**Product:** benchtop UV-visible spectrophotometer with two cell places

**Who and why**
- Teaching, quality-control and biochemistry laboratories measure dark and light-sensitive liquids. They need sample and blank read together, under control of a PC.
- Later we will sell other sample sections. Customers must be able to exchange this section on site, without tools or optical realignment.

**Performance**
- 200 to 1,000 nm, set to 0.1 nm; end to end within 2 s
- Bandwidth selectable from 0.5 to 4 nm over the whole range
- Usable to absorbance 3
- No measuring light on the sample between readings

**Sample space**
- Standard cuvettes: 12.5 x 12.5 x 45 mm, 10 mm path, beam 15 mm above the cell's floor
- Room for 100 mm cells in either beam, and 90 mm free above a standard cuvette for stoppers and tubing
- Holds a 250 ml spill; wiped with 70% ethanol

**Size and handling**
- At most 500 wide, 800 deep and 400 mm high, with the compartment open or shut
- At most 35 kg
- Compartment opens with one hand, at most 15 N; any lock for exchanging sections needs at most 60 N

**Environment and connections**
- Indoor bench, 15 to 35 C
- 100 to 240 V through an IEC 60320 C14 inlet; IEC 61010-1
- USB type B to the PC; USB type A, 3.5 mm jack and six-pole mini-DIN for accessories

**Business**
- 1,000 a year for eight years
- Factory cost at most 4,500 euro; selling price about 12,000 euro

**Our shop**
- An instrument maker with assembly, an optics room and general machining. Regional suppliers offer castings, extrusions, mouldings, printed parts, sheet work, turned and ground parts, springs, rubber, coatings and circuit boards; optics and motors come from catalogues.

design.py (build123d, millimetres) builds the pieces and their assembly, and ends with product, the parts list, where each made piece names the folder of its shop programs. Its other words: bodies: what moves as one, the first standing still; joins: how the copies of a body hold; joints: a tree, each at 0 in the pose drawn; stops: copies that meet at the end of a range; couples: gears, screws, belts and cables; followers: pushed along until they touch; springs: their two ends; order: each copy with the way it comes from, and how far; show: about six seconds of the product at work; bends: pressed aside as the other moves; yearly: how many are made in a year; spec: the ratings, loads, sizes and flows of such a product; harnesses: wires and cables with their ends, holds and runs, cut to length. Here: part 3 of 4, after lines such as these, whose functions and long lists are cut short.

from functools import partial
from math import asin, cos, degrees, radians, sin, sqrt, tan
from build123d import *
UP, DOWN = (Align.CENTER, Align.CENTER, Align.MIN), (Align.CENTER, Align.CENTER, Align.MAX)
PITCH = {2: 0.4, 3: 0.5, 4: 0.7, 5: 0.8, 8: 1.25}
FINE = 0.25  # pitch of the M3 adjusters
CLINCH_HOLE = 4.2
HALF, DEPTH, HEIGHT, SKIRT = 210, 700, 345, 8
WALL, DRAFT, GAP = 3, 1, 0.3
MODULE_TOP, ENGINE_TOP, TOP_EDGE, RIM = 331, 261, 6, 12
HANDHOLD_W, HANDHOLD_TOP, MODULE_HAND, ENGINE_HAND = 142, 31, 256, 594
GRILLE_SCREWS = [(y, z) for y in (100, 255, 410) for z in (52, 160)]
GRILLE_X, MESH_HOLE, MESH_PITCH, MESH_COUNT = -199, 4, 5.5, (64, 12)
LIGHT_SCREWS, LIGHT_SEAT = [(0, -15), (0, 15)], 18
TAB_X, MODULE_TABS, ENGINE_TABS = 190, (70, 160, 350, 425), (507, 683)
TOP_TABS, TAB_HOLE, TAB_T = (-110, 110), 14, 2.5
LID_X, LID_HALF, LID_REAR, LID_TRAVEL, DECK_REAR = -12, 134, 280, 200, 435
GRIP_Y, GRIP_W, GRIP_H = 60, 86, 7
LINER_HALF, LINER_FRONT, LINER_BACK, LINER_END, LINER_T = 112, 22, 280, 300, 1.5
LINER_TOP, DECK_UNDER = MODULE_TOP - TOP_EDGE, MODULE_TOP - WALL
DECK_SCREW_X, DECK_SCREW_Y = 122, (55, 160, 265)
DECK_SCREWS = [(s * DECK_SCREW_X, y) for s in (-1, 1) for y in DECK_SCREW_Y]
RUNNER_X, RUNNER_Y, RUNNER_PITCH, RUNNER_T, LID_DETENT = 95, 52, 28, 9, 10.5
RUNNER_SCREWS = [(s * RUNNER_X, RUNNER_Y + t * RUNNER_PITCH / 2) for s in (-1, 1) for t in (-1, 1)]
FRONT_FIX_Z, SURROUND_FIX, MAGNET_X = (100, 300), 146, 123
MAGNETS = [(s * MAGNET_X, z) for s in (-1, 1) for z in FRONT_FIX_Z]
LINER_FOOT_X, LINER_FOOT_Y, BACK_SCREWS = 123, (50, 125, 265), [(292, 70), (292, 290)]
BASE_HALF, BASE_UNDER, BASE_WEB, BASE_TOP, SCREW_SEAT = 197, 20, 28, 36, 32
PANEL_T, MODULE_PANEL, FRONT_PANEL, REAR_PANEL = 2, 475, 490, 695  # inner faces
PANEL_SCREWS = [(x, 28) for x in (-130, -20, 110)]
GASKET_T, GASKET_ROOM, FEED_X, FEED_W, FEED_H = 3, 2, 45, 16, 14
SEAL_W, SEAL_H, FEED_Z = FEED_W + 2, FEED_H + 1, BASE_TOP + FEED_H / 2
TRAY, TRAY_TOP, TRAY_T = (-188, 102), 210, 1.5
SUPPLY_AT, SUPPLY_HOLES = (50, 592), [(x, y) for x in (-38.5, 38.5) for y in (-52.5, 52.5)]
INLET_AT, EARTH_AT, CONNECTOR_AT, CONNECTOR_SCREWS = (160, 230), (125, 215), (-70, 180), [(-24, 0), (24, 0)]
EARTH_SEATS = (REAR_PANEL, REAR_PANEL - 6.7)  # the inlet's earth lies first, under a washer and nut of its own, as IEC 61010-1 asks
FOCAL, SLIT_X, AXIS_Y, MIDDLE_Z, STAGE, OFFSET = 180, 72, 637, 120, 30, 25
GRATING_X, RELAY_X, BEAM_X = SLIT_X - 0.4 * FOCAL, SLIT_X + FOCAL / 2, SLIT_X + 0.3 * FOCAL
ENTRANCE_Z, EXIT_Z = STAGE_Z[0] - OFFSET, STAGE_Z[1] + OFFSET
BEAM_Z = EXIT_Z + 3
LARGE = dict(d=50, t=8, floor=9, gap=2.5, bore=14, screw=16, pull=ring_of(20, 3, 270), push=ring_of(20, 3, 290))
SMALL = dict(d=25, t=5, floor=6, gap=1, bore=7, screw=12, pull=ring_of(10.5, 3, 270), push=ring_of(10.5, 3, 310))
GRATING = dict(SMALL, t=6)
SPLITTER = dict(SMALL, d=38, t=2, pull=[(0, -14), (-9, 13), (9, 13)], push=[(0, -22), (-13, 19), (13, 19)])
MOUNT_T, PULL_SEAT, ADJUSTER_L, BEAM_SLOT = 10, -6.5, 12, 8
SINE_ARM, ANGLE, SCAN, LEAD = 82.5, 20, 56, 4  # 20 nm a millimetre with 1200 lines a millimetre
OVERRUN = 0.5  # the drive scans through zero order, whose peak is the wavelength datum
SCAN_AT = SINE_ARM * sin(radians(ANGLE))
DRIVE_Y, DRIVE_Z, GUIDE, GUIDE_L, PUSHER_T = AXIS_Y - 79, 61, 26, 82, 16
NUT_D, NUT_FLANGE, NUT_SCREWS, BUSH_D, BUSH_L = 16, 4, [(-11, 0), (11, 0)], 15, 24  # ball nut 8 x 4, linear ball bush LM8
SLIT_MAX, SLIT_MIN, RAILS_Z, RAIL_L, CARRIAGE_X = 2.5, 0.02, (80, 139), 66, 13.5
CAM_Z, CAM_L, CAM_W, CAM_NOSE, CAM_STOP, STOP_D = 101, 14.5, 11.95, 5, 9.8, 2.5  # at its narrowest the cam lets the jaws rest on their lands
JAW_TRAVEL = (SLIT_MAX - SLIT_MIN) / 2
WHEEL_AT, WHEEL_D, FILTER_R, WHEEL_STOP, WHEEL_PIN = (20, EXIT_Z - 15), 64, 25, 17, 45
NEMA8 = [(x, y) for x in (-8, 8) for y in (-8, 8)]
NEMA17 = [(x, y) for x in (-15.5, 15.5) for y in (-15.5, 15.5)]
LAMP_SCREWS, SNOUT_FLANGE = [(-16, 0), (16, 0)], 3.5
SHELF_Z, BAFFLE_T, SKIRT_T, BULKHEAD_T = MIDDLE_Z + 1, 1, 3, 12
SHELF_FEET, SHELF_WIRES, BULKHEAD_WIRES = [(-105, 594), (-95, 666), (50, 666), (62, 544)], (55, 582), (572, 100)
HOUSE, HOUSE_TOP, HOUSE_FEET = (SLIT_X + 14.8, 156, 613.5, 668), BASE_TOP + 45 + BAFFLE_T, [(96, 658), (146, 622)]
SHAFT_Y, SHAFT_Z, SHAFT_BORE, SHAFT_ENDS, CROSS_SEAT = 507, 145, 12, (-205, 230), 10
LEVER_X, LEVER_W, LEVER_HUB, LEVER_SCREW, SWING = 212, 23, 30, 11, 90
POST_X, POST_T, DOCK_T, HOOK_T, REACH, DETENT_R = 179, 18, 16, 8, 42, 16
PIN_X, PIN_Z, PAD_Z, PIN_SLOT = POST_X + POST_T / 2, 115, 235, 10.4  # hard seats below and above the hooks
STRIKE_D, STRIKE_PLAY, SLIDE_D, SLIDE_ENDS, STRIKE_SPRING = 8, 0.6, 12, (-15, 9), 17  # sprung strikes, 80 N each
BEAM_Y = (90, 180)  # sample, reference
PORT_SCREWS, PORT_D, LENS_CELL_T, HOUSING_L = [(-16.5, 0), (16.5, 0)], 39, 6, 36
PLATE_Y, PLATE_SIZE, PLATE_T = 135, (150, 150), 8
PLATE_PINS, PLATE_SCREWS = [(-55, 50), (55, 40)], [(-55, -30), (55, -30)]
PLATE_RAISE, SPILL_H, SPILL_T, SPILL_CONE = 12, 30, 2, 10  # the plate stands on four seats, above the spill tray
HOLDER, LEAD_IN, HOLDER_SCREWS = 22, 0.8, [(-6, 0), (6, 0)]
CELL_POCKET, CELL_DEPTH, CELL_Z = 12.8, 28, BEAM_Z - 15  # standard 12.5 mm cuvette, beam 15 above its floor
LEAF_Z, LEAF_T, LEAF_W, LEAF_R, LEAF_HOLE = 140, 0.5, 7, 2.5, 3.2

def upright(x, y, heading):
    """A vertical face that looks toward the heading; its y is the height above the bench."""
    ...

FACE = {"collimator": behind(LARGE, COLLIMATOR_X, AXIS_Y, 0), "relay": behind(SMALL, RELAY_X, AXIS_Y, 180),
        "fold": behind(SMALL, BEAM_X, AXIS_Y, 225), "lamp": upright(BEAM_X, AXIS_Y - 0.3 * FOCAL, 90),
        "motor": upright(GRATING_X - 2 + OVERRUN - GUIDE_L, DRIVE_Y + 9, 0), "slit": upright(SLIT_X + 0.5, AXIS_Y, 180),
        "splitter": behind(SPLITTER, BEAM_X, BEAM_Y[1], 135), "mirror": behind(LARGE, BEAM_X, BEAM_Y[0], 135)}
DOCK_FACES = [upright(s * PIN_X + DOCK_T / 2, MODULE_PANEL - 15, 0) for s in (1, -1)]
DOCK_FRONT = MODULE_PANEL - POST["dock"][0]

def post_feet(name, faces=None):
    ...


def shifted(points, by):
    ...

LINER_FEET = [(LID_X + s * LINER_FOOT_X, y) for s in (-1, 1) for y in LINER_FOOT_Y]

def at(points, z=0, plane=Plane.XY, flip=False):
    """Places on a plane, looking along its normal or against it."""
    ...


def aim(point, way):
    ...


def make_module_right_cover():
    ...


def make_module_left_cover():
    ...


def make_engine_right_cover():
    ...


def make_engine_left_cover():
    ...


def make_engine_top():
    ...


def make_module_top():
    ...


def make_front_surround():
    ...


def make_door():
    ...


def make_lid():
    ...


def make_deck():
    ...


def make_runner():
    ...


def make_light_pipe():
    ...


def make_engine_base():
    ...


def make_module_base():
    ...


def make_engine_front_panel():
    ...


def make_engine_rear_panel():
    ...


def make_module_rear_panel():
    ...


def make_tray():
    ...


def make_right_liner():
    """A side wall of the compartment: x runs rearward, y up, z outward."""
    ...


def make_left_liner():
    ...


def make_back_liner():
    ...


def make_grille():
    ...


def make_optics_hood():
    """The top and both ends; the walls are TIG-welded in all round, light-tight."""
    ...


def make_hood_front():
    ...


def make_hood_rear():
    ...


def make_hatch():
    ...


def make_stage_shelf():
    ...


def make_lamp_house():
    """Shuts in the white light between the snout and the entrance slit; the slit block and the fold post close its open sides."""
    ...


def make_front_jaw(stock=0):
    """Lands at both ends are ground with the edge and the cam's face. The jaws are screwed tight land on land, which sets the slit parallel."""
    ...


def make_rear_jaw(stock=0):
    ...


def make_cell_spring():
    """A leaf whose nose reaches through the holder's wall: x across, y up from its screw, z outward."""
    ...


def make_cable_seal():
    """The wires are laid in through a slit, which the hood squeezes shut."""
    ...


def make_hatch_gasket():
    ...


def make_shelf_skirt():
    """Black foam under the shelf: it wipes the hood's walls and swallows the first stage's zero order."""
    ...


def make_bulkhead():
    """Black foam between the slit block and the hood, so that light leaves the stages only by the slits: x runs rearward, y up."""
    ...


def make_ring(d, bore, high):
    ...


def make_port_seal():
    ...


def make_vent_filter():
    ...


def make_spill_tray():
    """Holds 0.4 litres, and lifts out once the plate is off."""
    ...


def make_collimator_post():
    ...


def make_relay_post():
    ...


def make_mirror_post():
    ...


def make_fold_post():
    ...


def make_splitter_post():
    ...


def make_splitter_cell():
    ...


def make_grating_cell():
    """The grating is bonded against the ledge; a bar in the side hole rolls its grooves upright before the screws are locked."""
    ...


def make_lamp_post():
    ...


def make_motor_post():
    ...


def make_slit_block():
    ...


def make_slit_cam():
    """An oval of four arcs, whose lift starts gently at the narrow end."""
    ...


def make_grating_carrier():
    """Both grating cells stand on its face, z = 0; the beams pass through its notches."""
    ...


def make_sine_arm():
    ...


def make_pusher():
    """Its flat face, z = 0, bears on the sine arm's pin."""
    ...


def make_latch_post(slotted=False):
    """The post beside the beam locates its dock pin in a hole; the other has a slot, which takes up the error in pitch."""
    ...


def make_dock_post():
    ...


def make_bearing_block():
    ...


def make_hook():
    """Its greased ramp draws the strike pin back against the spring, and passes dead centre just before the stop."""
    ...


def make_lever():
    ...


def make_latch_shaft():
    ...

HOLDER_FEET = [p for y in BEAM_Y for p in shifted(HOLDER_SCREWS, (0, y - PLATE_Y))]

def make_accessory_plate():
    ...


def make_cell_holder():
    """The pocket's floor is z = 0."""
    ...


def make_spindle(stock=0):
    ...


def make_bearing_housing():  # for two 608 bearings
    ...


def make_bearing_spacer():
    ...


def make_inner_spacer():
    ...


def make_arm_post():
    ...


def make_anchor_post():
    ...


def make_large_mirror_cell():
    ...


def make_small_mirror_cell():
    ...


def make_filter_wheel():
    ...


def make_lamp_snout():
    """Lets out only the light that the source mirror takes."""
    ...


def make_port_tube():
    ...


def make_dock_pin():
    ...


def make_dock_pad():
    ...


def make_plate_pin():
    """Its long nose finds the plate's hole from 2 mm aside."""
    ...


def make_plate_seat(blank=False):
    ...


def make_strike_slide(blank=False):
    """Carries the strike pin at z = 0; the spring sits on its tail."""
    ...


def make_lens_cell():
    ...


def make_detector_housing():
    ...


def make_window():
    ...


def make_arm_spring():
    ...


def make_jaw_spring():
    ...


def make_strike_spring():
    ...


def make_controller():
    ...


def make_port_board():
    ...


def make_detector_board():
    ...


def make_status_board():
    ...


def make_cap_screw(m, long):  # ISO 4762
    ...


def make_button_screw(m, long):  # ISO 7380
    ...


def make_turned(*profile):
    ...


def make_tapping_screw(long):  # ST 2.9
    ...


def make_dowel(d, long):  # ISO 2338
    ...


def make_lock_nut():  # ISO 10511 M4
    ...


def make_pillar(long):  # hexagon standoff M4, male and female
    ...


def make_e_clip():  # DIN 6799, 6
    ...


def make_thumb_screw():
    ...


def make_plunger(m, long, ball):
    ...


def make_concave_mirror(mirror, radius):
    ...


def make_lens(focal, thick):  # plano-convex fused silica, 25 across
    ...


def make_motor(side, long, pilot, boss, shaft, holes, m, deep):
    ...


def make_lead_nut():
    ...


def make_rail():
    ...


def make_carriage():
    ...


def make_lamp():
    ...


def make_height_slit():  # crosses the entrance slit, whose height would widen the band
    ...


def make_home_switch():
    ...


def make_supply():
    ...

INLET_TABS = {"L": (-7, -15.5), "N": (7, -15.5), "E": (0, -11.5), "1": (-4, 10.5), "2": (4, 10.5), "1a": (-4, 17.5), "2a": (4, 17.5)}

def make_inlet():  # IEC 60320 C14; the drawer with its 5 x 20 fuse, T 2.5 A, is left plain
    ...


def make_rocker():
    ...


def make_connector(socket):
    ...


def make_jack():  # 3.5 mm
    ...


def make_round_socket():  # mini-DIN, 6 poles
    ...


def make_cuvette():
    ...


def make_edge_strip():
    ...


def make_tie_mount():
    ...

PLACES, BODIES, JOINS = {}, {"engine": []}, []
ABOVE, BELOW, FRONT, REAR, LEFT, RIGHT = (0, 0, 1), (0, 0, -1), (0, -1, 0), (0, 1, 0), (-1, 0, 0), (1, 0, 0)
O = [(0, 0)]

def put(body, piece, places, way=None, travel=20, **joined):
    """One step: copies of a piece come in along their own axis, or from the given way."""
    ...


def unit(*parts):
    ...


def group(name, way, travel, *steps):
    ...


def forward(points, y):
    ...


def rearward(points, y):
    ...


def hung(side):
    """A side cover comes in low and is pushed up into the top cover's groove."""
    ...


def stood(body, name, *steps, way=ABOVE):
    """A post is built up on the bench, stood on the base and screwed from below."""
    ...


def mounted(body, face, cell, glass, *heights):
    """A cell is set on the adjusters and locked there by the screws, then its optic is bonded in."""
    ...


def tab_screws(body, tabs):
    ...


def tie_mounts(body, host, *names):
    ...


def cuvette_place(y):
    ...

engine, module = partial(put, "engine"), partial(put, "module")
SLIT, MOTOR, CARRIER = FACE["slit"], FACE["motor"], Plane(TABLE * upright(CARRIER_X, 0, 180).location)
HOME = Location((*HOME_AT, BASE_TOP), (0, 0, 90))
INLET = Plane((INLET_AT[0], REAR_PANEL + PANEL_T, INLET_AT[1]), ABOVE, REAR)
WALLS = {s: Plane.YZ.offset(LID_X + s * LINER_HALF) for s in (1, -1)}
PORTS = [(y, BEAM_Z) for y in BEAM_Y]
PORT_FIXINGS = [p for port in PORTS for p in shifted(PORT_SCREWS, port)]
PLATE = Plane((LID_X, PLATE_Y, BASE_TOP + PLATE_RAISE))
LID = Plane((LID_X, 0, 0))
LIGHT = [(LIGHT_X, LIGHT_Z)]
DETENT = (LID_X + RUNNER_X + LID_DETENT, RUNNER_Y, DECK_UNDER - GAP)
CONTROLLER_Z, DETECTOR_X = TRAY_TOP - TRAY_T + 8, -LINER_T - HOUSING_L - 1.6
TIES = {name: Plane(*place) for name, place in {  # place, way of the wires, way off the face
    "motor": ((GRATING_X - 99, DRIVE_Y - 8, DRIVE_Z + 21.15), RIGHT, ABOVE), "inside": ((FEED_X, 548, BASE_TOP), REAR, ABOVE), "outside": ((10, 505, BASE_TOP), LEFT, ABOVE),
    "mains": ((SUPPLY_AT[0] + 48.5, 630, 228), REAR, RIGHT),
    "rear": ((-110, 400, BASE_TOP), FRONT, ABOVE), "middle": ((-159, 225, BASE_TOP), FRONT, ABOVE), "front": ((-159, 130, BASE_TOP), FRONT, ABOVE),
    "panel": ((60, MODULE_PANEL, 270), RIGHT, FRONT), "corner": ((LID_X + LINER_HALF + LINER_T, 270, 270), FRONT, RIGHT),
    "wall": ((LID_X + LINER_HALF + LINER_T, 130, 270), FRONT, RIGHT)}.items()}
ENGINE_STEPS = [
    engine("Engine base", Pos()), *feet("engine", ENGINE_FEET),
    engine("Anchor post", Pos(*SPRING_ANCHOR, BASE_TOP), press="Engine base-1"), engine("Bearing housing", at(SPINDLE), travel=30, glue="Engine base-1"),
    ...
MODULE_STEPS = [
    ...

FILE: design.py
    *[step for k, s in enumerate((1, -1)) for step in group(
        f"dock {k + 1}", ABOVE, 40, module("Dock post", DOCK_FACES[k]),
        module("Dock pin", rearward([(s * PIN_X, PIN_Z)], MODULE_PANEL), press=f"Dock post-{k + 1}"),
        module("Dock pad", rearward([(s * PIN_X, PAD_Z)], MODULE_PANEL), press=f"Dock post-{k + 1}"),
        put(f"strike {k + 1}", "Strike slide", Plane((s * PIN_X, SHAFT_Y - REACH, SHAFT_Z), RIGHT, REAR), travel=60),
        put(f"strike {k + 1}", "Strike pin", aim((s * (PIN_X + 4.5), SHAFT_Y - REACH, SHAFT_Z), (-s, 0, 0)), press=f"Strike slide-{k + 1}"),
        module("Strike spring", forward([(s * PIN_X, SHAFT_Z)], DOCK_FRONT)),
        put(f"strike {k + 1}", "Large washer", forward([(s * PIN_X, SHAFT_Z)], DOCK_FRONT - STRIKE_SPRING)),
        put(f"strike {k + 1}", "Button screw M4x8", forward([(s * PIN_X, SHAFT_Z)], DOCK_FRONT - STRIKE_SPRING - 1)))],
    module("Cap screw M4x12", at(post_feet("dock", DOCK_FACES), SCREW_SEAT, flip=True), travel=30),
    *group("liner", ABOVE, 60, module("Back liner", upright(LID_X, LINER_BACK, 90)),
           *[step for s, wall in ((1, "Right liner"), (-1, "Left liner")) for step in (
               module("Clinch nut", at(BACK_SCREWS, -s * LINER_T, WALLS[s], s > 0), press="Back liner-1"), module(wall, WALLS[s], (s, 0, 0)),
               module("Clinch nut", at([(s * DECK_SCREW_X, y) for y in DECK_SCREW_Y], LINER_TOP - LINER_T, LID, True), press=wall + "-1"),
               module("Button screw M3x6", at(BACK_SCREWS, s * LINER_T, WALLS[s], s < 0)))],
           *[step for k, port in enumerate(PORTS) for step in (
               *group(f"lens {k + 1}", RIGHT, 20, module("Lens cell", at([port], LINER_T, WALLS[1])),
                      module("Focusing lens", at([port], LINER_T + 4, WALLS[1], True), glue=f"Lens cell-{k + 1}")),
               *group(f"detector {k + 1}", LEFT, 20, module("Detector housing", at([port], -LINER_T, WALLS[-1], True)),
                      module("Condenser lens", at([port], -LINER_T - 7, WALLS[-1]), glue=f"Detector housing-{k + 1}"),
                      *group(f"amplifier {k + 1}", LEFT, 20, module("Detector board", at([port], DETECTOR_X, WALLS[-1])),
                             module("Photodiode", at([port], DETECTOR_X + 1.6, WALLS[-1]), solder=f"Detector board-{k + 1}")),
                      module("Button screw M3x6", at(shifted(PORT_SCREWS, port), DETECTOR_X, WALLS[-1], True))))],
           module("Button screw M3x6", at(PORT_FIXINGS, 0, WALLS[1], True)), module("Button screw M3x6", at(PORT_FIXINGS, 0, WALLS[-1]))),
    module("Button screw M4x8", at(LINER_FEET, BASE_TOP + LINER_T)),
    *group("front", FRONT, 50, module("Front surround", Plane.XZ), module("Light pipe", forward(LIGHT, LIGHT_SEAT), REAR, 40),
           module("Status board", forward(LIGHT, LIGHT_SEAT + 6.1), REAR),
           module("Tapping screw 13", rearward(shifted(LIGHT_SCREWS, LIGHT[0]), LIGHT_SEAT + 6.1))),
    module("Tapping screw 13", rearward([(LID_X + s * SURROUND_FIX, z) for s in (-1, 1) for z in FRONT_FIX_Z], LINER_FRONT + LINER_T)),
    *stood("module", "splitter", module("Splitter post", FACE["splitter"]), *mounted("module", FACE["splitter"], "Splitter cell", "Beam splitter", BEAM_Z), way=RIGHT),
    *stood("module", "mirror", module("Mirror post", FACE["mirror"]), *mounted("module", FACE["mirror"], "Large mirror cell", "Flat mirror", BEAM_Z), way=RIGHT),
    *group("module panel", REAR, 60, module("Module rear panel", forward(O, MODULE_PANEL + PANEL_T)),
           module("Clinch nut", forward([(x, MODULE_TOP - TAB_HOLE) for x in TOP_TABS], MODULE_PANEL), press="Module rear panel-1"),
           module("Dock plug", rearward([CONNECTOR_AT], MODULE_PANEL), FRONT),
           module("Button screw M3x6", rearward(shifted(CONNECTOR_SCREWS, CONNECTOR_AT), MODULE_PANEL + PANEL_T)),
           module("Port seal", rearward([(BEAM_X, BEAM_Z)], MODULE_PANEL + PANEL_T), glue="Module rear panel-1")),
    module("Button screw M4x8", rearward(PANEL_SCREWS, MODULE_PANEL + PANEL_T)),
    tie_mounts("module", "Module base-1", "rear", "middle", "front"), tie_mounts("module", "Module rear panel-1", "panel"),
    tie_mounts("module", "Right liner-1", "corner", "wall"),
    module("Module top", Pos(0, 0, MODULE_TOP), travel=30),
    module("Button screw M3x6", rearward([(x, MODULE_TOP - TAB_HOLE) for x in TOP_TABS], MODULE_PANEL + PANEL_T + TAB_T)),
    module("Deck", LID), module("Deck screw", at(DECK_SCREWS, MODULE_TOP, LID)),
    module("Module right cover", Plane.YZ.offset(HALF), hung(1)),
    *group("left side", hung(-1), 0, module("Module left cover", Plane.YZ.offset(-HALF)), module("Grille", Plane.YZ.offset(GRILLE_X)),
           module("Tapping screw 6.5", at(GRILLE_SCREWS, GRILLE_X + 1, Plane.YZ)), module("Vent filter", Plane.YZ.offset(GRILLE_X + 1), glue="Grille-1")),
    *tab_screws("module", MODULE_TABS),
    module("Spill tray", PLATE.offset(-PLATE_RAISE), [(0, 0, 50), (0, -300, 0)], rests="Module base-1"),
    *group("accessory", ABOVE, 320, put("plate", "Accessory plate", PLATE),
           *[step for y in BEAM_Y for step in (
               put("plate", "Cell holder", Pos(LID_X, y, CELL_Z)), put("plate", "Cell spring", forward([(LID_X, LEAF_Z)], y - HOLDER / 2)),
               put("plate", "Button screw M3x6", forward([(LID_X, LEAF_Z)], y - HOLDER / 2 - LEAF_T)))],
           put("plate", "Cap screw M4x12", at(HOLDER_FEET, 4.5, PLATE, True))),
    *[put(f"thumb screw {k + 1}", "Thumb screw", at([p], PLATE_T, PLATE)) for k, p in enumerate(PLATE_SCREWS)],
    *[put(f"cuvette {k + 1}", "Cuvette", cuvette_place(y), travel=35) for k, y in enumerate(BEAM_Y)],
    put("lid", "Lid", LID), put("lid", "Runner", [Location((LID_X + s * RUNNER_X, RUNNER_Y, DECK_UNDER - GAP), (0, 0, 90 - 90 * s)) for s in (1, -1)], BELOW),
    put("lid", "Tapping screw 16", at(RUNNER_SCREWS, DECK_UNDER - GAP - RUNNER_T, LID, True)),
    unit(put("lid", "Lid plunger", Pos(DETENT), BELOW), put("lid ball", "Lid plunger ball", Pos(DETENT) * Pos(0, 0, -0.57))),
    *group("door", FRONT, 40, put("door", "Door", forward([(LID_X, 0)], 0)), put("door", "Magnet", rearward(shifted(MAGNETS, (LID_X, 0)), LINER_FRONT - 3), glue="Door-1"))]


def copies(piece, shape):
    return [place * shape for place in PLACES[piece]]


if __name__ == "__main__":
    assembly = Compound(children=[
        *copies("Front surround", make_front_surround()),  # Front surround
        *copies("Module top", make_module_top()),  # Module top
        *copies("Engine top", make_engine_top()),  # Engine top
        *copies("Module right cover", make_module_right_cover()),  # Module right cover
        *copies("Module left cover", make_module_left_cover()),  # Module left cover
        *copies("Engine right cover", make_engine_right_cover()),  # Engine right cover
        *copies("Engine left cover", make_engine_left_cover()),  # Engine left cover
        *copies("Door", make_door()),  # Door
        *copies("Lid", make_lid()),  # Lid
        *copies("Deck", make_deck()),  # Deck
        *copies("Light pipe", make_light_pipe()),  # Light pipe
        *copies("Runner", make_runner()),  # Runner
        *copies("Bearing block", make_bearing_block()),  # Bearing block
        *copies("Engine base", make_engine_base()),  # Engine base
        *copies("Module base", make_module_base()),  # Module base
        *copies("Optics hood", make_optics_hood()),  # Optics hood
        *copies("Hood front", make_hood_front()),  # Hood front
        *copies("Hood rear", make_hood_rear()),  # Hood rear
        *copies("Engine front panel", make_engine_front_panel()),  # Engine front panel
        *copies("Engine rear panel", make_engine_rear_panel()),  # Engine rear panel
        *copies("Module rear panel", make_module_rear_panel()),  # Module rear panel
        *copies("Right liner", make_right_liner()),  # Right liner
        *copies("Left liner", make_left_liner()),  # Left liner
        *copies("Back liner", make_back_liner()),  # Back liner
        *copies("Grille", make_grille()),  # Grille
        *copies("Tray", make_tray()),  # Tray
        *copies("Spill tray", make_spill_tray()),  # Spill tray
        *copies("Hatch", make_hatch()),  # Hatch
        *copies("Stage shelf", make_stage_shelf()),  # Stage shelf
        *copies("Lamp house", make_lamp_house()),  # Lamp house
        *copies("Front jaw", make_front_jaw()),  # Front jaw
        *copies("Rear jaw", make_rear_jaw()),  # Rear jaw
        *copies("Cell spring", make_cell_spring()),  # Cell spring
        *copies("Arm spring", make_arm_spring()),  # Arm spring
        *copies("Jaw spring", make_jaw_spring()),  # Jaw spring
        *copies("Strike spring", make_strike_spring()),  # Strike spring
        *copies("Hatch gasket", make_hatch_gasket()),  # Hatch gasket
        *copies("Shelf skirt", make_shelf_skirt()),  # Shelf skirt
        *copies("Bulkhead", make_bulkhead()),  # Bulkhead
        *copies("Cable seal", make_cable_seal()),  # Cable seal
        *copies("Port seal", make_port_seal()),  # Port seal
        *copies("Vent filter", make_vent_filter()),  # Vent filter
        *copies("Collimator post", make_collimator_post()),  # Collimator post
        *copies("Relay post", make_relay_post()),  # Relay post
        *copies("Fold post", make_fold_post()),  # Fold post
        *copies("Lamp post", make_lamp_post()),  # Lamp post
        *copies("Motor post", make_motor_post()),  # Motor post

        *copies("Slit block", make_slit_block()),  # Slit block
        *copies("Splitter post", make_splitter_post()),  # Splitter post
        *copies("Mirror post", make_mirror_post()),  # Mirror post
        *copies("Latch post", make_latch_post()),  # Latch post
        *copies("Slotted latch post", make_latch_post(slotted=True)),  # Slotted latch post
        *copies("Dock post", make_dock_post()),  # Dock post
        *copies("Grating carrier", make_grating_carrier()),  # Grating carrier
        *copies("Sine arm", make_sine_arm()),  # Sine arm
        *copies("Accessory plate", make_accessory_plate()),  # Accessory plate
        *copies("Cell holder", make_cell_holder()),  # Cell holder
        *copies("Large mirror cell", make_large_mirror_cell()),  # Large mirror cell
        *copies("Small mirror cell", make_small_mirror_cell()),  # Small mirror cell
        *copies("Grating cell", make_grating_cell()),  # Grating cell
        *copies("Splitter cell", make_splitter_cell()),  # Splitter cell
        *copies("Filter wheel", make_filter_wheel()),  # Filter wheel
        *copies("Lens cell", make_lens_cell()),  # Lens cell
        *copies("Detector housing", make_detector_housing()),  # Detector housing
        *copies("Lamp snout", make_lamp_snout()),  # Lamp snout
        *copies("Port tube", make_port_tube()),  # Port tube
        *copies("Lever", make_lever()),  # Lever
        *copies("Bearing housing", make_bearing_housing()),  # Bearing housing
        *copies("Bearing spacer", make_bearing_spacer()),  # Bearing spacer
        *copies("Inner spacer", make_inner_spacer()),  # Inner spacer
        *copies("Pusher", make_pusher()),  # Pusher
        *copies("Slit cam", make_slit_cam()),  # Slit cam
        *copies("Arm post", make_arm_post()),  # Arm post
        *copies("Anchor post", make_anchor_post()),  # Anchor post
        *copies("Spindle", make_spindle()),  # Spindle
        *copies("Dock pin", make_dock_pin()),  # Dock pin
        *copies("Dock pad", make_dock_pad()),  # Dock pad
        *copies("Strike slide", make_strike_slide()),  # Strike slide
        *copies("Plate pin", make_plate_pin()),  # Plate pin
        *copies("Plate seat", make_plate_seat()),  # Plate seat
        *copies("Latch shaft", make_latch_shaft()),  # Latch shaft
        *copies("Hook", make_hook()),  # Hook
        *copies("Window", make_window()),  # Window
        *copies("Beam splitter", make_ring(SPLITTER["d"], 0, SPLITTER["t"])),  # Beam splitter
        *copies("Flat mirror", make_ring(LARGE["d"], 0, LARGE["t"])),  # Flat mirror
        *copies("Controller", make_controller()),  # Controller
        *copies("Port board", make_port_board()),  # Port board
        *copies("Detector board", make_detector_board()),  # Detector board
        *copies("Status board", make_status_board()),  # Status board
        *copies("Cap screw M5x16", make_cap_screw(5, 16)),  # Cap screw M5x16
        *copies("Cap screw M3x12", make_cap_screw(3, 12)),  # Cap screw M3x12
        *copies("Cap screw M2x12", make_cap_screw(2, 12)),  # Cap screw M2x12
        *copies("Cap screw M4x16", make_cap_screw(4, 16)),  # Cap screw M4x16
        *copies("Cap screw M2x6", make_cap_screw(2, 6)),  # Cap screw M2x6
        *copies("Cap screw M2x3", make_cap_screw(2, 3)),  # Cap screw M2x3
        *copies("Cap screw M4x12", make_cap_screw(4, 12)),  # Cap screw M4x12
        *copies("Cap screw M4x20", make_cap_screw(4, 20)),  # Cap screw M4x20
        *copies("Cap screw M3x16", make_cap_screw(3, 16)),  # Cap screw M3x16
        *copies("Cap screw M3x6", make_cap_screw(3, 6)),  # Cap screw M3x6
        *copies("Button screw M4x12", make_button_screw(4, 12)),  # Button screw M4x12
        *copies("Button screw M3x10", make_button_screw(3, 10)),  # Button screw M3x10
        *copies("Button screw M4x8", make_button_screw(4, 8)),  # Button screw M4x8
        *copies("Button screw M3x6", make_button_screw(3, 6)),  # Button screw M3x6
        *copies("Button screw M3x4", make_button_screw(3, 4)),  # Button screw M3x4
        *copies("Tapping screw 13", make_tapping_screw(13)),  # Tapping screw 13
        *copies("Tapping screw 6.5", make_tapping_screw(6.5)),  # Tapping screw 6.5
        *copies("Tapping screw 16", make_tapping_screw(16)),  # Tapping screw 16
        *copies("Deck screw", make_turned((0, -10), (3, -10), (3, -1.86), (6.7, 0), (0, 0))),  # Deck screw
        *copies("Set screw", Cylinder(1.5, 4, align=DOWN)),  # Set screw
        *copies("Adjuster", make_turned((0, -ADJUSTER_L), (1.5, -ADJUSTER_L), (3, 0.8 - ADJUSTER_L), (3, 0), (0, 0))),  # Adjuster
        *copies("Shelf pillar", make_pillar(SHELF_Z - BASE_TOP)),  # Shelf pillar
        *copies("House pillar", make_pillar(HOUSE_TOP - BAFFLE_T - BASE_TOP)),  # House pillar
        *copies("Washer M3", make_ring(7, 3.2, 0.5)),  # Washer M3
        *copies("Earth nut", make_lock_nut()),  # Earth nut
        *copies("Earth stud", make_ring(4, 0, 18)),  # Earth stud
        *copies("Earth washer", make_ring(7.6, 4.1, 0.9)),  # Earth washer
        *copies("Clinch nut", make_turned((3, -0.9), (4.2, -0.9), (4.2, 0), (6.3, 0), (6.3, 1.5), (3, 1.5))),  # Clinch nut
        *copies("Short standoff", make_ring(CLINCH_HOLE, 3, 8)),  # Short standoff
        *copies("Long standoff", make_ring(CLINCH_HOLE, 3, 16)),  # Long standoff
        *copies("E-clip", make_e_clip()),  # E-clip
        *copies("Magnet", make_ring(6, 0, 3)),  # Magnet
        *copies("Arm pin", make_dowel(4, 16)),  # Arm pin
        *copies("Stop pin", make_dowel(5, 24)),  # Stop pin
        *copies("Strike pin", make_dowel(STRIKE_D, 24)),  # Strike pin
        *copies("Cam stop", make_dowel(STOP_D, 12)),  # Cam stop
        *copies("Wheel stop", make_dowel(STOP_D, 6)),  # Wheel stop
        *copies("Bearing inner ring", make_ring(12.5, 8, 7)),  # Bearing inner ring
        *copies("Bearing outer ring", make_ring(22, 13, 7)),  # Bearing outer ring
        *copies("Wave washer", make_ring(21.6, 17.8, 1.2)),  # Wave washer
        *copies("Stop washer", make_ring(12, 4.3, 1)),  # Stop washer
        *copies("Large washer", make_ring(12, 4.3, 1)),  # Large washer
        *copies("Thumb screw", make_thumb_screw()),  # Thumb screw
        *copies("Guide rod", make_turned((4, 0), (8, 0), (8, GUIDE_L), (4, GUIDE_L), (4, GUIDE_L - 10), (0, GUIDE_L - 10), (0, 10), (4, 10))),  # Guide rod
        *copies("Guide bush", make_ring(BUSH_D, 8, BUSH_L)),  # Guide bush
        *copies("Tie mount", make_tie_mount()),  # Tie mount
        *copies("Edge strip", make_edge_strip()),  # Edge strip
        *copies("Foot", make_turned((5.3, 0), (25, 0), (21, 20), (11, 20), (11, 5.6), (5.3, 5.6))),  # Foot
        *copies("Wavelength motor", make_motor(42.3, 34, 22, 2, 8, NEMA17, 3, 4.5)),  # Wavelength motor
        *copies("Lead screw", make_ring(8, 0, 104)),  # Lead screw
        *copies("Lead nut", make_lead_nut()),  # Lead nut
        *copies("Small motor", make_motor(20, 38, 15, 1.5, 4, NEMA8, 2, 2.5)),  # Small motor
        *copies("Small motor shaft", make_ring(4, 0, 19)),  # Small motor shaft
        *copies("Slit rail", make_rail()),  # Slit rail
        *copies("Slit carriage", make_carriage()),  # Slit carriage
        *copies("Home switch", make_home_switch()),  # Home switch
        *copies("Home switch plunger", make_ring(2, 0, 3.5)),  # Home switch plunger
        *copies("Latch plunger", make_plunger(8, 16, 4.5)),  # Latch plunger
        *copies("Latch plunger ball", Sphere(2.25)),  # Latch plunger ball
        *copies("Lid plunger", make_plunger(4, 9, 2.5)),  # Lid plunger
        *copies("Lid plunger ball", Sphere(1.25)),  # Lid plunger ball
        *copies("Photodiode", make_turned((0, 0), (13.9, 0), (13.9, 0.5), (12.4, 0.5), (12.4, 5), (10.5, 5), (10.5, 4.8), (0, 4.8))),
        *copies("Flash lamp", make_lamp()),  # Flash lamp
        *copies("Power supply", make_supply()),  # Power supply
        *copies("Mains inlet", make_inlet()),  # Mains inlet
        *copies("Mains rocker", make_rocker()),  # Mains rocker
        *copies("Jack", make_jack()),  # Jack
        *copies("Round socket", make_round_socket()),  # Round socket
        *copies("Dock socket", make_connector(True)),  # Dock socket
        *copies("Dock plug", make_connector(False)),  # Dock plug
        *copies("Grating", Box(GRATING["d"], GRATING["d"], GRATING["t"], align=UP)),  # Grating
        *copies("Collimator", make_concave_mirror(LARGE, 2 * FOCAL)),  # Collimator
        *copies("Relay mirror", make_concave_mirror(SMALL, FOCAL / 2)),  # Relay mirror
        *copies("Source mirror", make_concave_mirror(SMALL, 54)),  # Source mirror
        *copies("Exit mirror", make_concave_mirror(SMALL, 108)),  # Exit mirror
        *copies("Focusing lens", make_lens(115, 3.5)),  # Focusing lens
        *copies("Condenser lens", make_lens(40, 6.5)),  # Condenser lens
        *copies("Ultraviolet filter", make_ring(10, 0, 2)),  # Ultraviolet filter
        *copies("Orange filter", make_ring(10, 0, 2)),  # Orange filter
        *copies("Height slit", make_height_slit()),  # Height slit
        *copies("Cuvette", make_cuvette()),  # Cuvette
    ])


# ---------------------------------------------------------------- wiring

COLOURS = "red black yellow green blue white orange grey".split()
OPTICS_NETS = {"home": "HOME GND", "lamp": "FLASH LEVEL LAMP GND", **{m.lower(): f"{m}_A1 {m}_A2 {m}_B1 {m}_B2" for m in ("SCAN", "SLIT", "FILTER")}}
DOCK_NETS = {**{beam: f"+5VA GND SCK CONV SDO{k} ZERO GATE COARSE{k} FINE{k}" for beam, k in (("sample", 1), ("reference", 2))}, "light": "LED GND"}
DOCK_PINS = " ".join(DOCK_NETS.values()) + " +24V LAMP"  # the lamp's supply loops through the module's plug, so an undocked engine is dark
PORT_NETS = "+5V GND AUX_DM AUX_DP TRIG TX RX"


def wires(plug, branches, **amps):
    """One wire from each pin of a plug, in turn, to the pins of the branches' ends."""
    pins = [(net, end, k) for end, nets in branches.items() for k, net in enumerate(nets.split())]
    return [[net, f"{plug}.{n + 1}", f"{end}.{k + 1}", "AWG26 " + COLOURS[k % 8], amps.get(end, 0.2)] for n, (net, end, k) in enumerate(pins)]


def ties(**heights):
    """Cable ties, by the height of the bundle's middle over each mount's foot."""
    return {name: {"tie": f"Tie mount-{list(TIES).index(name) + 1}", "at": TIES[name].offset(z).origin, "along": TIES[name].x_dir}
            for name, z in heights.items()}


def plug(copy, ref, **more):
    return {"board": copy, "ref": ref, **more}


def end(copy, by, point, out, **more):
    return {"on": copy, "by": by, "at": point, "out": out, **more}


def terminals(copy, by, out, pins, **more):
    return end(copy, by, sum(map(Vector, pins.values()), Vector()) / len(pins), out, pins=pins, **more)


def dock_contacts(copy, y, out, pins):
    return terminals(copy, "solder", out, {str(k + 1): (CONNECTOR_AT[0] + 2.54 * (k // 2 - 5), y, CONNECTOR_AT[1] + 1.5 * (-1) ** k) for k in pins})


def supply_screws(**places):
    return terminals("Power supply-1", "fork M3.5", REAR, {name: (SUPPLY_AT[0] + 40.75 - 9.5 * k, SUPPLY_AT[1] + 56, TRAY_TOP + 19.5) for name, k in places.items()}, row=ABOVE)


THROUGH_BULKHEAD = [(SLIT_X + x, *BULKHEAD_WIRES) for x in (-4, BULKHEAD_T + 4)]
HARNESSES = [
    {"name": "Optics", "after": "Cable seal-1",
     "ends": {"controller": plug("Controller-1", "J2", after="@electronics", fitted_in_place=True),
              "home": terminals("Home switch-1", "solder", RIGHT, {str(k + 1): (HOME * Pos(x, -9.3, 3.2)).position for k, x in enumerate((-8, 0.8))}),
              "lamp": end("Flash lamp-1", "JST XH 4", (BEAM_X, 556, ENTRANCE_Z + 21), ABOVE, row=REAR),
              "scan": end("Wavelength motor-1", "lead", TIES["motor"].origin - (22, 0, 0), ABOVE),
              "slit": end("Small motor-1", "lead", (SLIT_X + 26, AXIS_Y - 10, CAM_Z), FRONT), "filter": end("Small motor-2", "lead", (SLIT_X - 13, AXIS_Y - 30, WHEEL_AT[1]), FRONT)},
     "holds": ties(outside=6.5, inside=6.5, motor=5.2),
     "runs": [{"via": ["controller", 230, (-41, 518, 200), (-38, 519, SHAFT_Z), (-25, 508, 60), "outside"], "cover": "ties"},
              ["outside", 75, (FEED_X, 520, FEED_Z), (FEED_X, 536, FEED_Z), "inside"],
              ["inside", 55, (42, 580, 41), "home"], ["inside", 175, (50, 568, 70), *THROUGH_BULKHEAD, (112, 562, 116), "lamp"], ["inside", 165, (50, 568, 70), *THROUGH_BULKHEAD, (98, 595, CAM_Z), "slit"],
              ["inside", 155, (*SHELF_WIRES, SHELF_Z - 12), (*SHELF_WIRES, SHELF_Z + 10), "filter"],
              ["inside", 200, (40, 570, 70), (10, 553, 92), "motor", 26, "scan"]],
     "wires": wires("controller", OPTICS_NETS, scan=1, slit=0.5, home=0.01)},
    {"name": "Dock", "after": "@front panel", "ends": {"controller": plug("Controller-1", "J3", after="@electronics"), "socket": dock_contacts("Dock socket-1", FRONT_PANEL + 5, REAR, range(22))},
     "runs": [["controller", 75, "socket"]], "wires": wires("controller", {"socket": DOCK_PINS})},
    {"name": "Ports", "after": "@electronics", "ends": {"controller": plug("Controller-1", "J4"), "ports": plug("Port board-1", "J1")},
     "runs": [["controller", 75, (-110, 516, 208), "ports"]], "wires": wires("controller", {"ports": PORT_NETS}, ports=0.5)},
    {"name": "Low voltage", "after": "@electronics", "ends": {"controller": plug("Controller-1", "J1"), "supply": supply_screws(plus=6, minus=4)},
     "runs": [["supply", 100, (10, 682, 240), (-15, 676, 250), "controller"]],
     "wires": [["+24V>VIN", "supply.plus", "controller.1", "AWG20 red", 2], ["GND", "supply.minus", "controller.2", "AWG20 black", 2]]},
    {"name": "Mains", "after": "@rear panel",
     "ends": {"supply": supply_screws(L=0, N=1), "earth": end("Earth stud-1", "ring M4", (EARTH_AT[0], EARTH_SEATS[0], EARTH_AT[1]), ABOVE, row=FRONT),
              **{name: terminals("Mains inlet-1", "spade 4.8", FRONT, {tab: INLET.from_local_coords((*INLET_TABS[tab], -32)) for tab in tabs})
                 for name, tabs in (("inlet", "LN"), ("inlet earth", "E"), ("switch in", ("1a", "2a")), ("switch out", "12"))}},
     "holds": ties(mains=6.4),
     "runs": [["inlet", 60, (160, 635, 230), "switch in"], ["switch out", 115, (140, 608, 230), "mains", 75, (100, 680, 230), "supply"],
              ["inlet earth", 100, (135, 640, 218), (125, 670, 238), "earth"]],
     "wires": [[net, a, b, "0.75 mm2 " + colour, 1.5] for net, a, b, colour in (
         ("L", "inlet.L", "switch in.1a", "brown"), ("N", "inlet.N", "switch in.2a", "blue"), ("L1", "switch out.1", "supply.L", "brown"),
         ("N1", "switch out.2", "supply.N", "blue"), ("PE", "inlet earth.E", "earth.1", "green-yellow"))]},
    {"name": "Earth bond", "after": "Earth nut-1",
     "ends": {"supply": supply_screws(PE=2), "earth": end("Earth stud-1", "ring M4", (EARTH_AT[0], EARTH_SEATS[1], EARTH_AT[1]), (-1, 0, 1), row=FRONT)},
     "runs": [["earth", 80, (92, 686, 242), "supply"]], "wires": [["PE", "earth.1", "supply.PE", "0.75 mm2 green-yellow", 1.5]]},
    {"name": "Interlock", "after": "@module panel", "ends": {name: dock_contacts("Dock plug-1", MODULE_PANEL - 5, FRONT, [k]) for name, k in (("out", 20), ("back", 21))},
     "runs": [["out", 40, (CONNECTOR_AT[0] + 20, MODULE_PANEL - 22, CONNECTOR_AT[1]), "back"]], "wires": [["+24V>LAMP", "out.21", "back.22", "AWG26 red", 0.25]]},
    {"name": "Module", "after": f"Tie mount-{len(TIES)}",
     "ends": {"plug": dock_contacts("Dock plug-1", MODULE_PANEL - 5, FRONT, range(20)), "sample": plug("Detector board-1", "J1"), "reference": plug("Detector board-2", "J1"),
              "light": plug("Status board-1", "J1")},
     "holds": ties(rear=6.2, middle=6.2, front=5.6, panel=4.9, corner=4.9, wall=4.9),
     "runs": [{"via": ["plug", 185, "rear", 190, "middle"], "cover": "ties"}, ["middle", 100, "front", 80, "sample"], ["middle", 85, "reference"],
              {"via": ["plug", 185, (-45, 445, 215), "panel", 235, "corner", 145, "wall", 145, "light"], "cover": "twisted"}],
     "wires": [[net + f">{net[:-1]}" * net[-1].isdigit(), *rest] for net, *rest in wires("plug", DOCK_NETS)]}]


# ---------------------------------------------------------------- product

def made(material, finish, *names, **more):
    return {name: {"folder": name.lower().replace(" ", "_"), "material": material, "finish": finish, **more} for name in names}


def bought(what, material, finish, grams, **more):
    return {"bought": what, "material": material, "finish": finish, "grams": grams, **more}


def threads(male, m, points, z0, z1, pitch=None):
    return [{"male": male, "d": m, "pitch": pitch or PITCH[m], "from": [x, y, z0], "to": [x, y, z1]} for x, y in points]


def joint(name, kind, on, point, axis, span=None, **more):
    return {"name": name, "type": kind, "on": on, "moves": name, "at": point, "axis": axis, **({"range": span} if span else {}), **more}


def act(name, moved, grip, point, by, *curve, source="worked"):
    return {"act": name, "joint": moved, "from": curve[0][0], "to": curve[-1][0], "grip": grip, "at": point, "hold": "Engine base-1", "by": by, "curve": curve, "source": source}


SCREW_MOTOR, SMALL_MOTOR = "NEMA 17 stepper motor 1.7 A, 0.26 N m, with ground ball screw 8 x 4, grade C3, and preloaded nut", "NEMA 8 stepper motor 0.6 A, 0.04 N m"
RAIL, SWITCH = "miniature profile rail 7, 66 long, with two preloaded carriages", "pin plunger microswitch, gold contacts, 0.1 A 30 V"
MAINS = "IEC appliance inlet with switch and fuse, C14, 10 A, snap-in, 2 mm"
PLUNGER_M8, PLUNGER_M4 = "spring ball plunger M8, 15 to 30 N", "spring ball plunger M4, acetal ball, 4 to 9 N"
SCAN_RANGE = [-OVERRUN - SCAN_AT, SCAN - OVERRUN - SCAN_AT]
CAM_TURN, DOG_ANGLE = 180 - degrees(asin((5.5 + STOP_D) / 2 / CAM_STOP)), 2 * degrees(asin(STOP_D / 2 / WHEEL_STOP))
WHEEL_RANGE = [DOG_ANGLE - WHEEL_PIN, 360 - DOG_ANGLE - WHEEL_PIN]
LID_OPEN, CELL_LIFT = {"lid": LID_TRAVEL}, 210
LID_HAND = ("lid", "Lid-1", (LID_X, GRIP_Y, HEIGHT + GRIP_H / 2), [["Lid plunger ball-1", "Deck-1"], ["Lid-1", "Deck-1"], "bought ball plunger"])
CELL_HAND = ("cuvette 1", "Cuvette-1", (LID_X, BEAM_Y[0], CELL_Z + 39), [["Cell spring-1", "Cuvette-1"]])
MODULE_HANDLE = ("module", "Module base-1", (BASE_HALF, MODULE_HAND, BASE_WEB), ["rubber feet on the bench", "bought connector"])
LEVER_HAND = ("latch", "Lever-1", (LEVER_X + 14, SHAFT_Y, SHAFT_Z - 70), [["Hook-1", "Strike pin-1"], "Strike spring-1", "Strike spring-2", ["Latch plunger ball-1", "Hook-1"], "bought ball plungers"])

product = {
    "name": "Modular double-beam UV-Vis spectrophotometer",
    "yearly": 1000,
    "pieces": {
        **made("PC-ABS V0", "#e9e9ee plastic", "Front surround", "Module top", "Engine top", "Module right cover", "Module left cover", "Engine right cover", "Engine left cover"),
        **made("PC-ABS V0", "#2b292c plastic", "Door", "Lid", "Deck"),
        **made("PC", "#4fb657 plastic", "Light pipe"),
        **made("acetal (POM)", "black plastic", "Runner", "Bearing block"),
        **made("aluminium tooling plate", "black paint", "Engine base", "Module base"),
        **made("aluminium 5052-H32", "black paint", "Optics hood", "Hood front", "Hood rear"),
        **made("steel DC01", "#e9e9ee paint", "Engine front panel", "Engine rear panel", "Module rear panel"),
        **made("steel DC01", "black paint", "Right liner", "Left liner", "Back liner", "Grille"),
        **made("galvanised steel DX51D", "zinc steel", "Tray"),
        **made("aluminium 5052-H32", "black anodised aluminium", "Hatch", "Stage shelf", "Lamp house"),
        **made("HDPE", "black plastic", "Spill tray"),
        **made("stainless steel 304", "blackened steel", "Front jaw", "Rear jaw"),
        **made("spring steel", "bright steel", "Strike spring"),
        **made("stainless spring steel 301", "stainless steel", "Cell spring", flexible=True),
        **made("stainless steel 304", "stainless steel", "Arm spring", "Jaw spring"),
        **made("silicone", "black rubber", "Cable seal"),
        **made("foam", "black rubber", "Hatch gasket", "Shelf skirt", "Bulkhead", "Port seal", "Vent filter"),
        **made("aluminium 6061-T6", "black anodised aluminium", "Collimator post", "Relay post", "Fold post", "Lamp post", "Motor post", "Slit block", "Splitter post",
               "Mirror post", "Latch post", "Dock post", "Grating carrier", "Sine arm", "Accessory plate", "Cell holder", "Large mirror cell", "Small mirror cell",
               "Filter wheel", "Lens cell", "Detector housing", "Port tube", "Lamp snout", "Slotted latch post", "Grating cell", "Splitter cell"),
        **made("aluminium 6061-T6", "aluminium", "Lever", "Bearing housing", "Bearing spacer", "Inner spacer"),
        **made("brass C360", "brass", "Pusher", "Slit cam", "Arm post", "Anchor post"),
        **made("stainless steel 303", "stainless steel", "Spindle", "Dock pin", "Dock pad", "Strike slide", "Plate pin", "Plate seat", "Latch shaft", "Hook"),
        **made("quartz glass", "clear", "Window"),
        **made("FR4", "green plastic", "Controller", "Port board", "Detector board", "Status board"),
        **{name: {"bought": "ISO4762 " + name.split()[-1]} for name in PLACES if name.startswith("Cap screw")},
        **{name: {"bought": "ISO7380 " + name.split()[-1]} for name in PLACES if name.startswith("Button screw")},
        **{name: {"bought": "TAPPING 2.9x" + name.split()[-1]} for name in PLACES if name.startswith("Tapping screw")},
        **{name: {"bought": size} for name, size in {
            "Deck screw": "ISO10642 M3x10", "Set screw": "ISO4026 M3x4", "Washer M3": "ISO7089 M3", "Earth nut": "ISO10511 M4", "Earth stud": "STUD M4x18",
            "Clinch nut": "CLINCH M3", "Short standoff": "STANDOFF M3x8", "Long standoff": "STANDOFF M3x16", "E-clip": "DIN6799 6", "Magnet": "MAGNET 6x3",
            "Arm pin": "ISO2338 4x16", "Stop pin": "ISO2338 5x24", "Strike pin": "ISO2338 8x24", "Cam stop": "ISO2338 2.5x12", "Wheel stop": "ISO2338 2.5x6",
            "Bearing inner ring": "BEARING 608", "Bearing outer ring": "BEARING 608"}.items()},
        "Wave washer": bought("wave spring washer for bearing 608, 21.6 x 17.8 x 0.3, 30 N", "spring steel", "bright steel", 0.3, flexible=True),
        **{name: bought("large or penny washer ISO7093 M4, 12 x 1, zinc steel", "mild steel", "zinc steel", 0.8) for name in ("Stop washer", "Large washer")},
        "Earth washer": bought("spring lock washer M4, DIN 127 B, 4.1 x 7.6 x 0.9", "spring steel", "zinc steel", 0.2),
        "Adjuster": bought("fine adjustment set screw M3 x 0.25 x 12, hexagon socket", "stainless steel 303", "stainless steel", 0.6, threads=threads(True, 3, O, 0, -ADJUSTER_L, FINE)),
        **{name: bought(f"hexagon standoff M4 x {long}, male and female", "mild steel", "blackened steel", round(0.33 * long), threads=threads(True, 4, O, 0, -8) + threads(False, 4, O, long, long - 10))
           for name, long in (("Shelf pillar", SHELF_Z - BASE_TOP), ("House pillar", HOUSE_TOP - BAFFLE_T - BASE_TOP))},
        "Guide bush": bought("linear ball bush LM8, 8 x 15 x 24", "bearing steel", "ground steel", 16),
        "Thumb screw": bought("knurled thumb screw M4 x 16, with collar, head 16 x 9.5", "stainless steel 303", "stainless steel", 9, threads=threads(True, 4, O, 0, -16)),
        "Guide rod": bought("hardened ground shaft 8 h6 x 82, both ends tapped M4", "stainless steel 420", "ground steel", 29,
                            threads=threads(False, 4, O, 0, 10) + threads(False, 4, O, GUIDE_L, GUIDE_L - 10)),
        "Tie mount": bought("self-adhesive cable tie mount 13 x 13", "pa6", "black plastic", 0.4),
        "Edge strip": bought("adhesive-lined grommet strip for 1.5 mm sheet, 116 long", "pa6", "black plastic", 1),
        "Foot": bought("screw-on rubber foot with steel washer, 25 across, 20 high", "rubber", "black rubber", 9.5),
        "Wavelength motor": bought(SCREW_MOTOR, "laminated steel", "black paint", 214, threads=threads(False, 3, NEMA17, 0, -4.5)),
        "Lead screw": bought(SCREW_MOTOR, "bearing steel", "ground steel", 38, threads=threads(True, 8, O, 7, 104, LEAD)),
        "Lead nut": bought(SCREW_MOTOR, "bearing steel", "ground steel", 33, threads=threads(False, 8, O, -15, NUT_FLANGE, LEAD)),
        "Small motor": bought(SMALL_MOTOR, "laminated steel", "black paint", 78, threads=threads(False, 2, NEMA8, 0, -2.5)),
        "Small motor shaft": bought(SMALL_MOTOR, "stainless steel 303", "ground steel", 1.8),
        "Slit rail": bought(RAIL, "bearing steel", "ground steel", 15),
        "Slit carriage": bought(RAIL, "bearing steel", "ground steel", 10, threads=threads(False, 2, [(x, y) for x in (-4, 4) for y in (-6, 6)], 8, 5.5)),
        "Home switch": bought(SWITCH, "pbt", "black plastic", 1.6),
        "Home switch plunger": bought(SWITCH, "pbt", "red plastic", 0.02),
        "Latch plunger": bought(PLUNGER_M8, "mild steel", "blackened steel", 4.8, threads=threads(True, 8, O, -16, 0)),
        "Latch plunger ball": bought(PLUNGER_M8, "hardened steel", "hardened steel", 0.4),
        "Lid plunger": bought(PLUNGER_M4, "mild steel", "blackened steel", 0.7, threads=threads(True, 4, O, -9, 0)),
        "Lid plunger ball": bought(PLUNGER_M4, "acetal", "white plastic", 0.01),
        "Flash lamp": bought("xenon flash lamp module 24 V 5 W, 250 Hz, silica window", "aluminium", "aluminium", 110, threads=threads(False, 3, LAMP_SCREWS, 0, -6)),
        "Photodiode": bought("silicon photodiode in TO-8 can, silica window, 5.8 x 5.8, 190 to 1100 nm", "mild steel", "bright steel", 2),
        "Power supply": bought("cased power supply, 100 to 240 V in, 24 V 4.5 A out", "aluminium", "aluminium", 340, threads=threads(False, 3, SUPPLY_HOLES, 0, 2)),
        "Mains inlet": bought(MAINS, "pa6", "black plastic", 27),
        "Mains rocker": bought(MAINS, "pc", "black plastic", 1.5),
        "Jack": bought("3.5 mm jack socket, board mount", "pbt", "black plastic", 1),
        "Round socket": bought("mini-DIN socket, 6 poles, board mount", "pbt", "black plastic", 4),
        "Dock socket": bought("blind-mate panel connector, socket, 22 solder contacts, 3 A", "pbt", "black plastic", 10, threads=threads(False, 3, CONNECTOR_SCREWS, 0, -5)),
        "Dock plug": bought("blind-mate panel connector, plug floating 1 mm, 22 solder contacts, 3 A", "pbt", "black plastic", 10, threads=threads(False, 3, CONNECTOR_SCREWS, 0, -5)),
        "Grating": bought("plane replica grating 25 x 25 x 6, 1200 lines/mm, blazed at 250 nm", "glass", "chrome", 9),
        "Collimator": bought("concave mirror 50 mm, f 180, UV aluminium", "glass", "chrome", 37),
        "Relay mirror": bought("concave mirror 25 mm, f 45, UV aluminium", "glass", "chrome", 6),
        "Source mirror": bought("toroidal mirror 25 mm, f 27 at 45 degrees, UV aluminium", "glass", "chrome", 6),
        "Exit mirror": bought("toroidal mirror 25 mm, f 54 at 45 degrees, UV aluminium", "glass", "chrome", 6),
        "Flat mirror": bought("plane mirror 50 x 8, UV aluminium", "glass", "chrome", 37),
        "Beam splitter": bought("polka-dot beam splitter 38 x 2, 50:50, UV aluminium on fused silica", "quartz glass", "clear", 5),
        "Focusing lens": bought("plano-convex lens 25 mm, f 115, fused silica", "quartz glass", "clear", 3),
        "Condenser lens": bought("plano-convex lens 25 mm, f 40, fused silica", "quartz glass", "clear", 5),
        "Ultraviolet filter": bought("long-pass filter 340 nm, 10 x 2", "glass", "clear", 0.4),
        "Orange filter": bought("long-pass filter 590 nm, 10 x 2", "glass", "amber glass", 0.4),
        "Height slit": bought("precision air slit 0.2 x 3, in blackened foil 9.5 across", "stainless steel 304", "blackened steel", 0.06),
        "Cuvette": bought("cuvette 12.5 x 12.5 x 45, path 10", "quartz glass", "clear", 6, prop=True)},
    "bodies": BODIES,
    "joins": JOINS,
    "joints": [
        joint("latch", "hinge", "engine", (0, SHAFT_Y, SHAFT_Z), RIGHT, [0, SWING], holds_by=["Latch plunger ball-1", "Hook-1"]),
        *[joint(f"latch ball {k + 1}", "slide", "engine", (s * POST_X, SHAFT_Y, SHAFT_Z - DETENT_R), (s, 0, 0), [-0.37, 1.13]) for k, s in enumerate((1, -1))],
        joint("module", "slide", "engine", (0, FRONT_PANEL, PIN_Z), FRONT, [0, 30], after={"latch": SWING}, comes_out=True, holds_by=["Hook-1", "Strike pin-1"]),
        *[joint(f"strike {k + 1}", "slide", "module", (s * PIN_X, SHAFT_Y - REACH, SHAFT_Z), REAR, [-STRIKE_PLAY, STRIKE_PLAY]) for k, s in enumerate((1, -1))],
        joint("lid", "slide", "module", (LID_X, RUNNER_Y, MODULE_TOP), REAR, [0, LID_TRAVEL], holds_by=["Lid plunger ball-1", "Deck-1"]),
        joint("lid ball", "slide", "lid", DETENT, BELOW, [-0.12, 0.68]),
        joint("door", "slide", "module", (LID_X, LINER_FRONT, 200), FRONT, [0, 40], after=LID_OPEN, loose=True, holds_by=["Magnet-3", "Right liner-1"]),
        *[joint(f"cuvette {k + 1}", "slide", "plate", (LID_X, y, CELL_Z), ABOVE, [0, CELL_LIFT], after=LID_OPEN, loose=True) for k, y in enumerate(BEAM_Y)],
        *[joint(f"thumb screw {k + 1}", "screw", "module", PLATE.from_local_coords(p), ABOVE, [0, 4320], pitch=PITCH[4], after=LID_OPEN, comes_out=True) for k, p in enumerate(PLATE_SCREWS)],
        # the thumb screws clamp the plate; a hand holds it only once they are out
        joint("plate", "slide", "module", PLATE.origin, ABOVE, [0, 8], after={**LID_OPEN, "thumb screw 1": 4320, "thumb screw 2": 4320}, comes_out=True, holds_by="hand"),
        joint("lead screw", "hinge", "engine", (0, DRIVE_Y, DRIVE_Z), RIGHT, [360 * s / LEAD for s in SCAN_RANGE], holds_by=["Wavelength motor-1", "Lead screw-1"]),
        joint("pusher", "slide", "engine", (-SCAN_AT, DRIVE_Y + GUIDE, DRIVE_Z), LEFT, SCAN_RANGE),
        joint("gratings", "hinge", "engine", (GRATING_X, AXIS_Y, BASE_TOP), BELOW, [degrees(asin((SCAN_AT + s) / SINE_ARM)) - ANGLE for s in SCAN_RANGE]),
        joint("home plunger", "slide", "engine", (HOME * Pos(-2.5, 8.9, 3.2)).position, RIGHT, [0, 1.2]),
        # slit cam and filter wheel find their zero against their stops
        joint("slit cam", "hinge", "engine", (SLIT_X, AXIS_Y, CAM_Z), RIGHT, [-CAM_TURN, CAM_TURN], holds_by=["Small motor-1", "Small motor shaft-1"]),
        *[joint(name, "slide", "engine", (SLIT_X + 4, AXIS_Y, RAILS_Z[0]), way, [0, JAW_TRAVEL]) for name, way in (("front jaw", REAR), ("rear jaw", FRONT))],
        joint("filter wheel", "hinge", "engine", SLIT.from_local_coords(WHEEL_AT), LEFT, WHEEL_RANGE, holds_by=["Small motor-2", "Small motor shaft-2"]),
        joint("rocker", "hinge", "engine", INLET.from_local_coords((0, 14, 2)), INLET.y_dir, [0, 18], holds_by=["Mains inlet-1", "Mains rocker-1"])],
    "stops": [{"joint": name, "at": value, "between": pair} for name, value, *pair in (
        ("latch", 0, "Hook-1", "Strike pin-1"), ("latch", SWING, "Hook-1", "Stop pin-1"), ("module", 0, "Dock pin-1", "Latch post-1"),
        ("lid", 0, "Lid-1", "Deck-1"), ("lid", LID_TRAVEL, "Lid-1", "Deck-1"), ("plate", 0, "Accessory plate-1", "Plate seat-1"),
        *[(f"strike {k}", s * STRIKE_PLAY, f"Strike pin-{k}", f"Dock post-{k}") for k in (1, 2) for s in (-1, 1)],
        *[("slit cam", s * CAM_TURN, "Cap screw M3x6-1", "Cam stop-1") for s in (-1, 1)], *[("filter wheel", a, "Wheel stop-2", "Wheel stop-1") for a in WHEEL_RANGE],
        ("pusher", SCAN_RANGE[0], "Pusher-1", "Stop washer-1"), ("pusher", SCAN_RANGE[1], "Pusher-1", "Motor post-1"))],
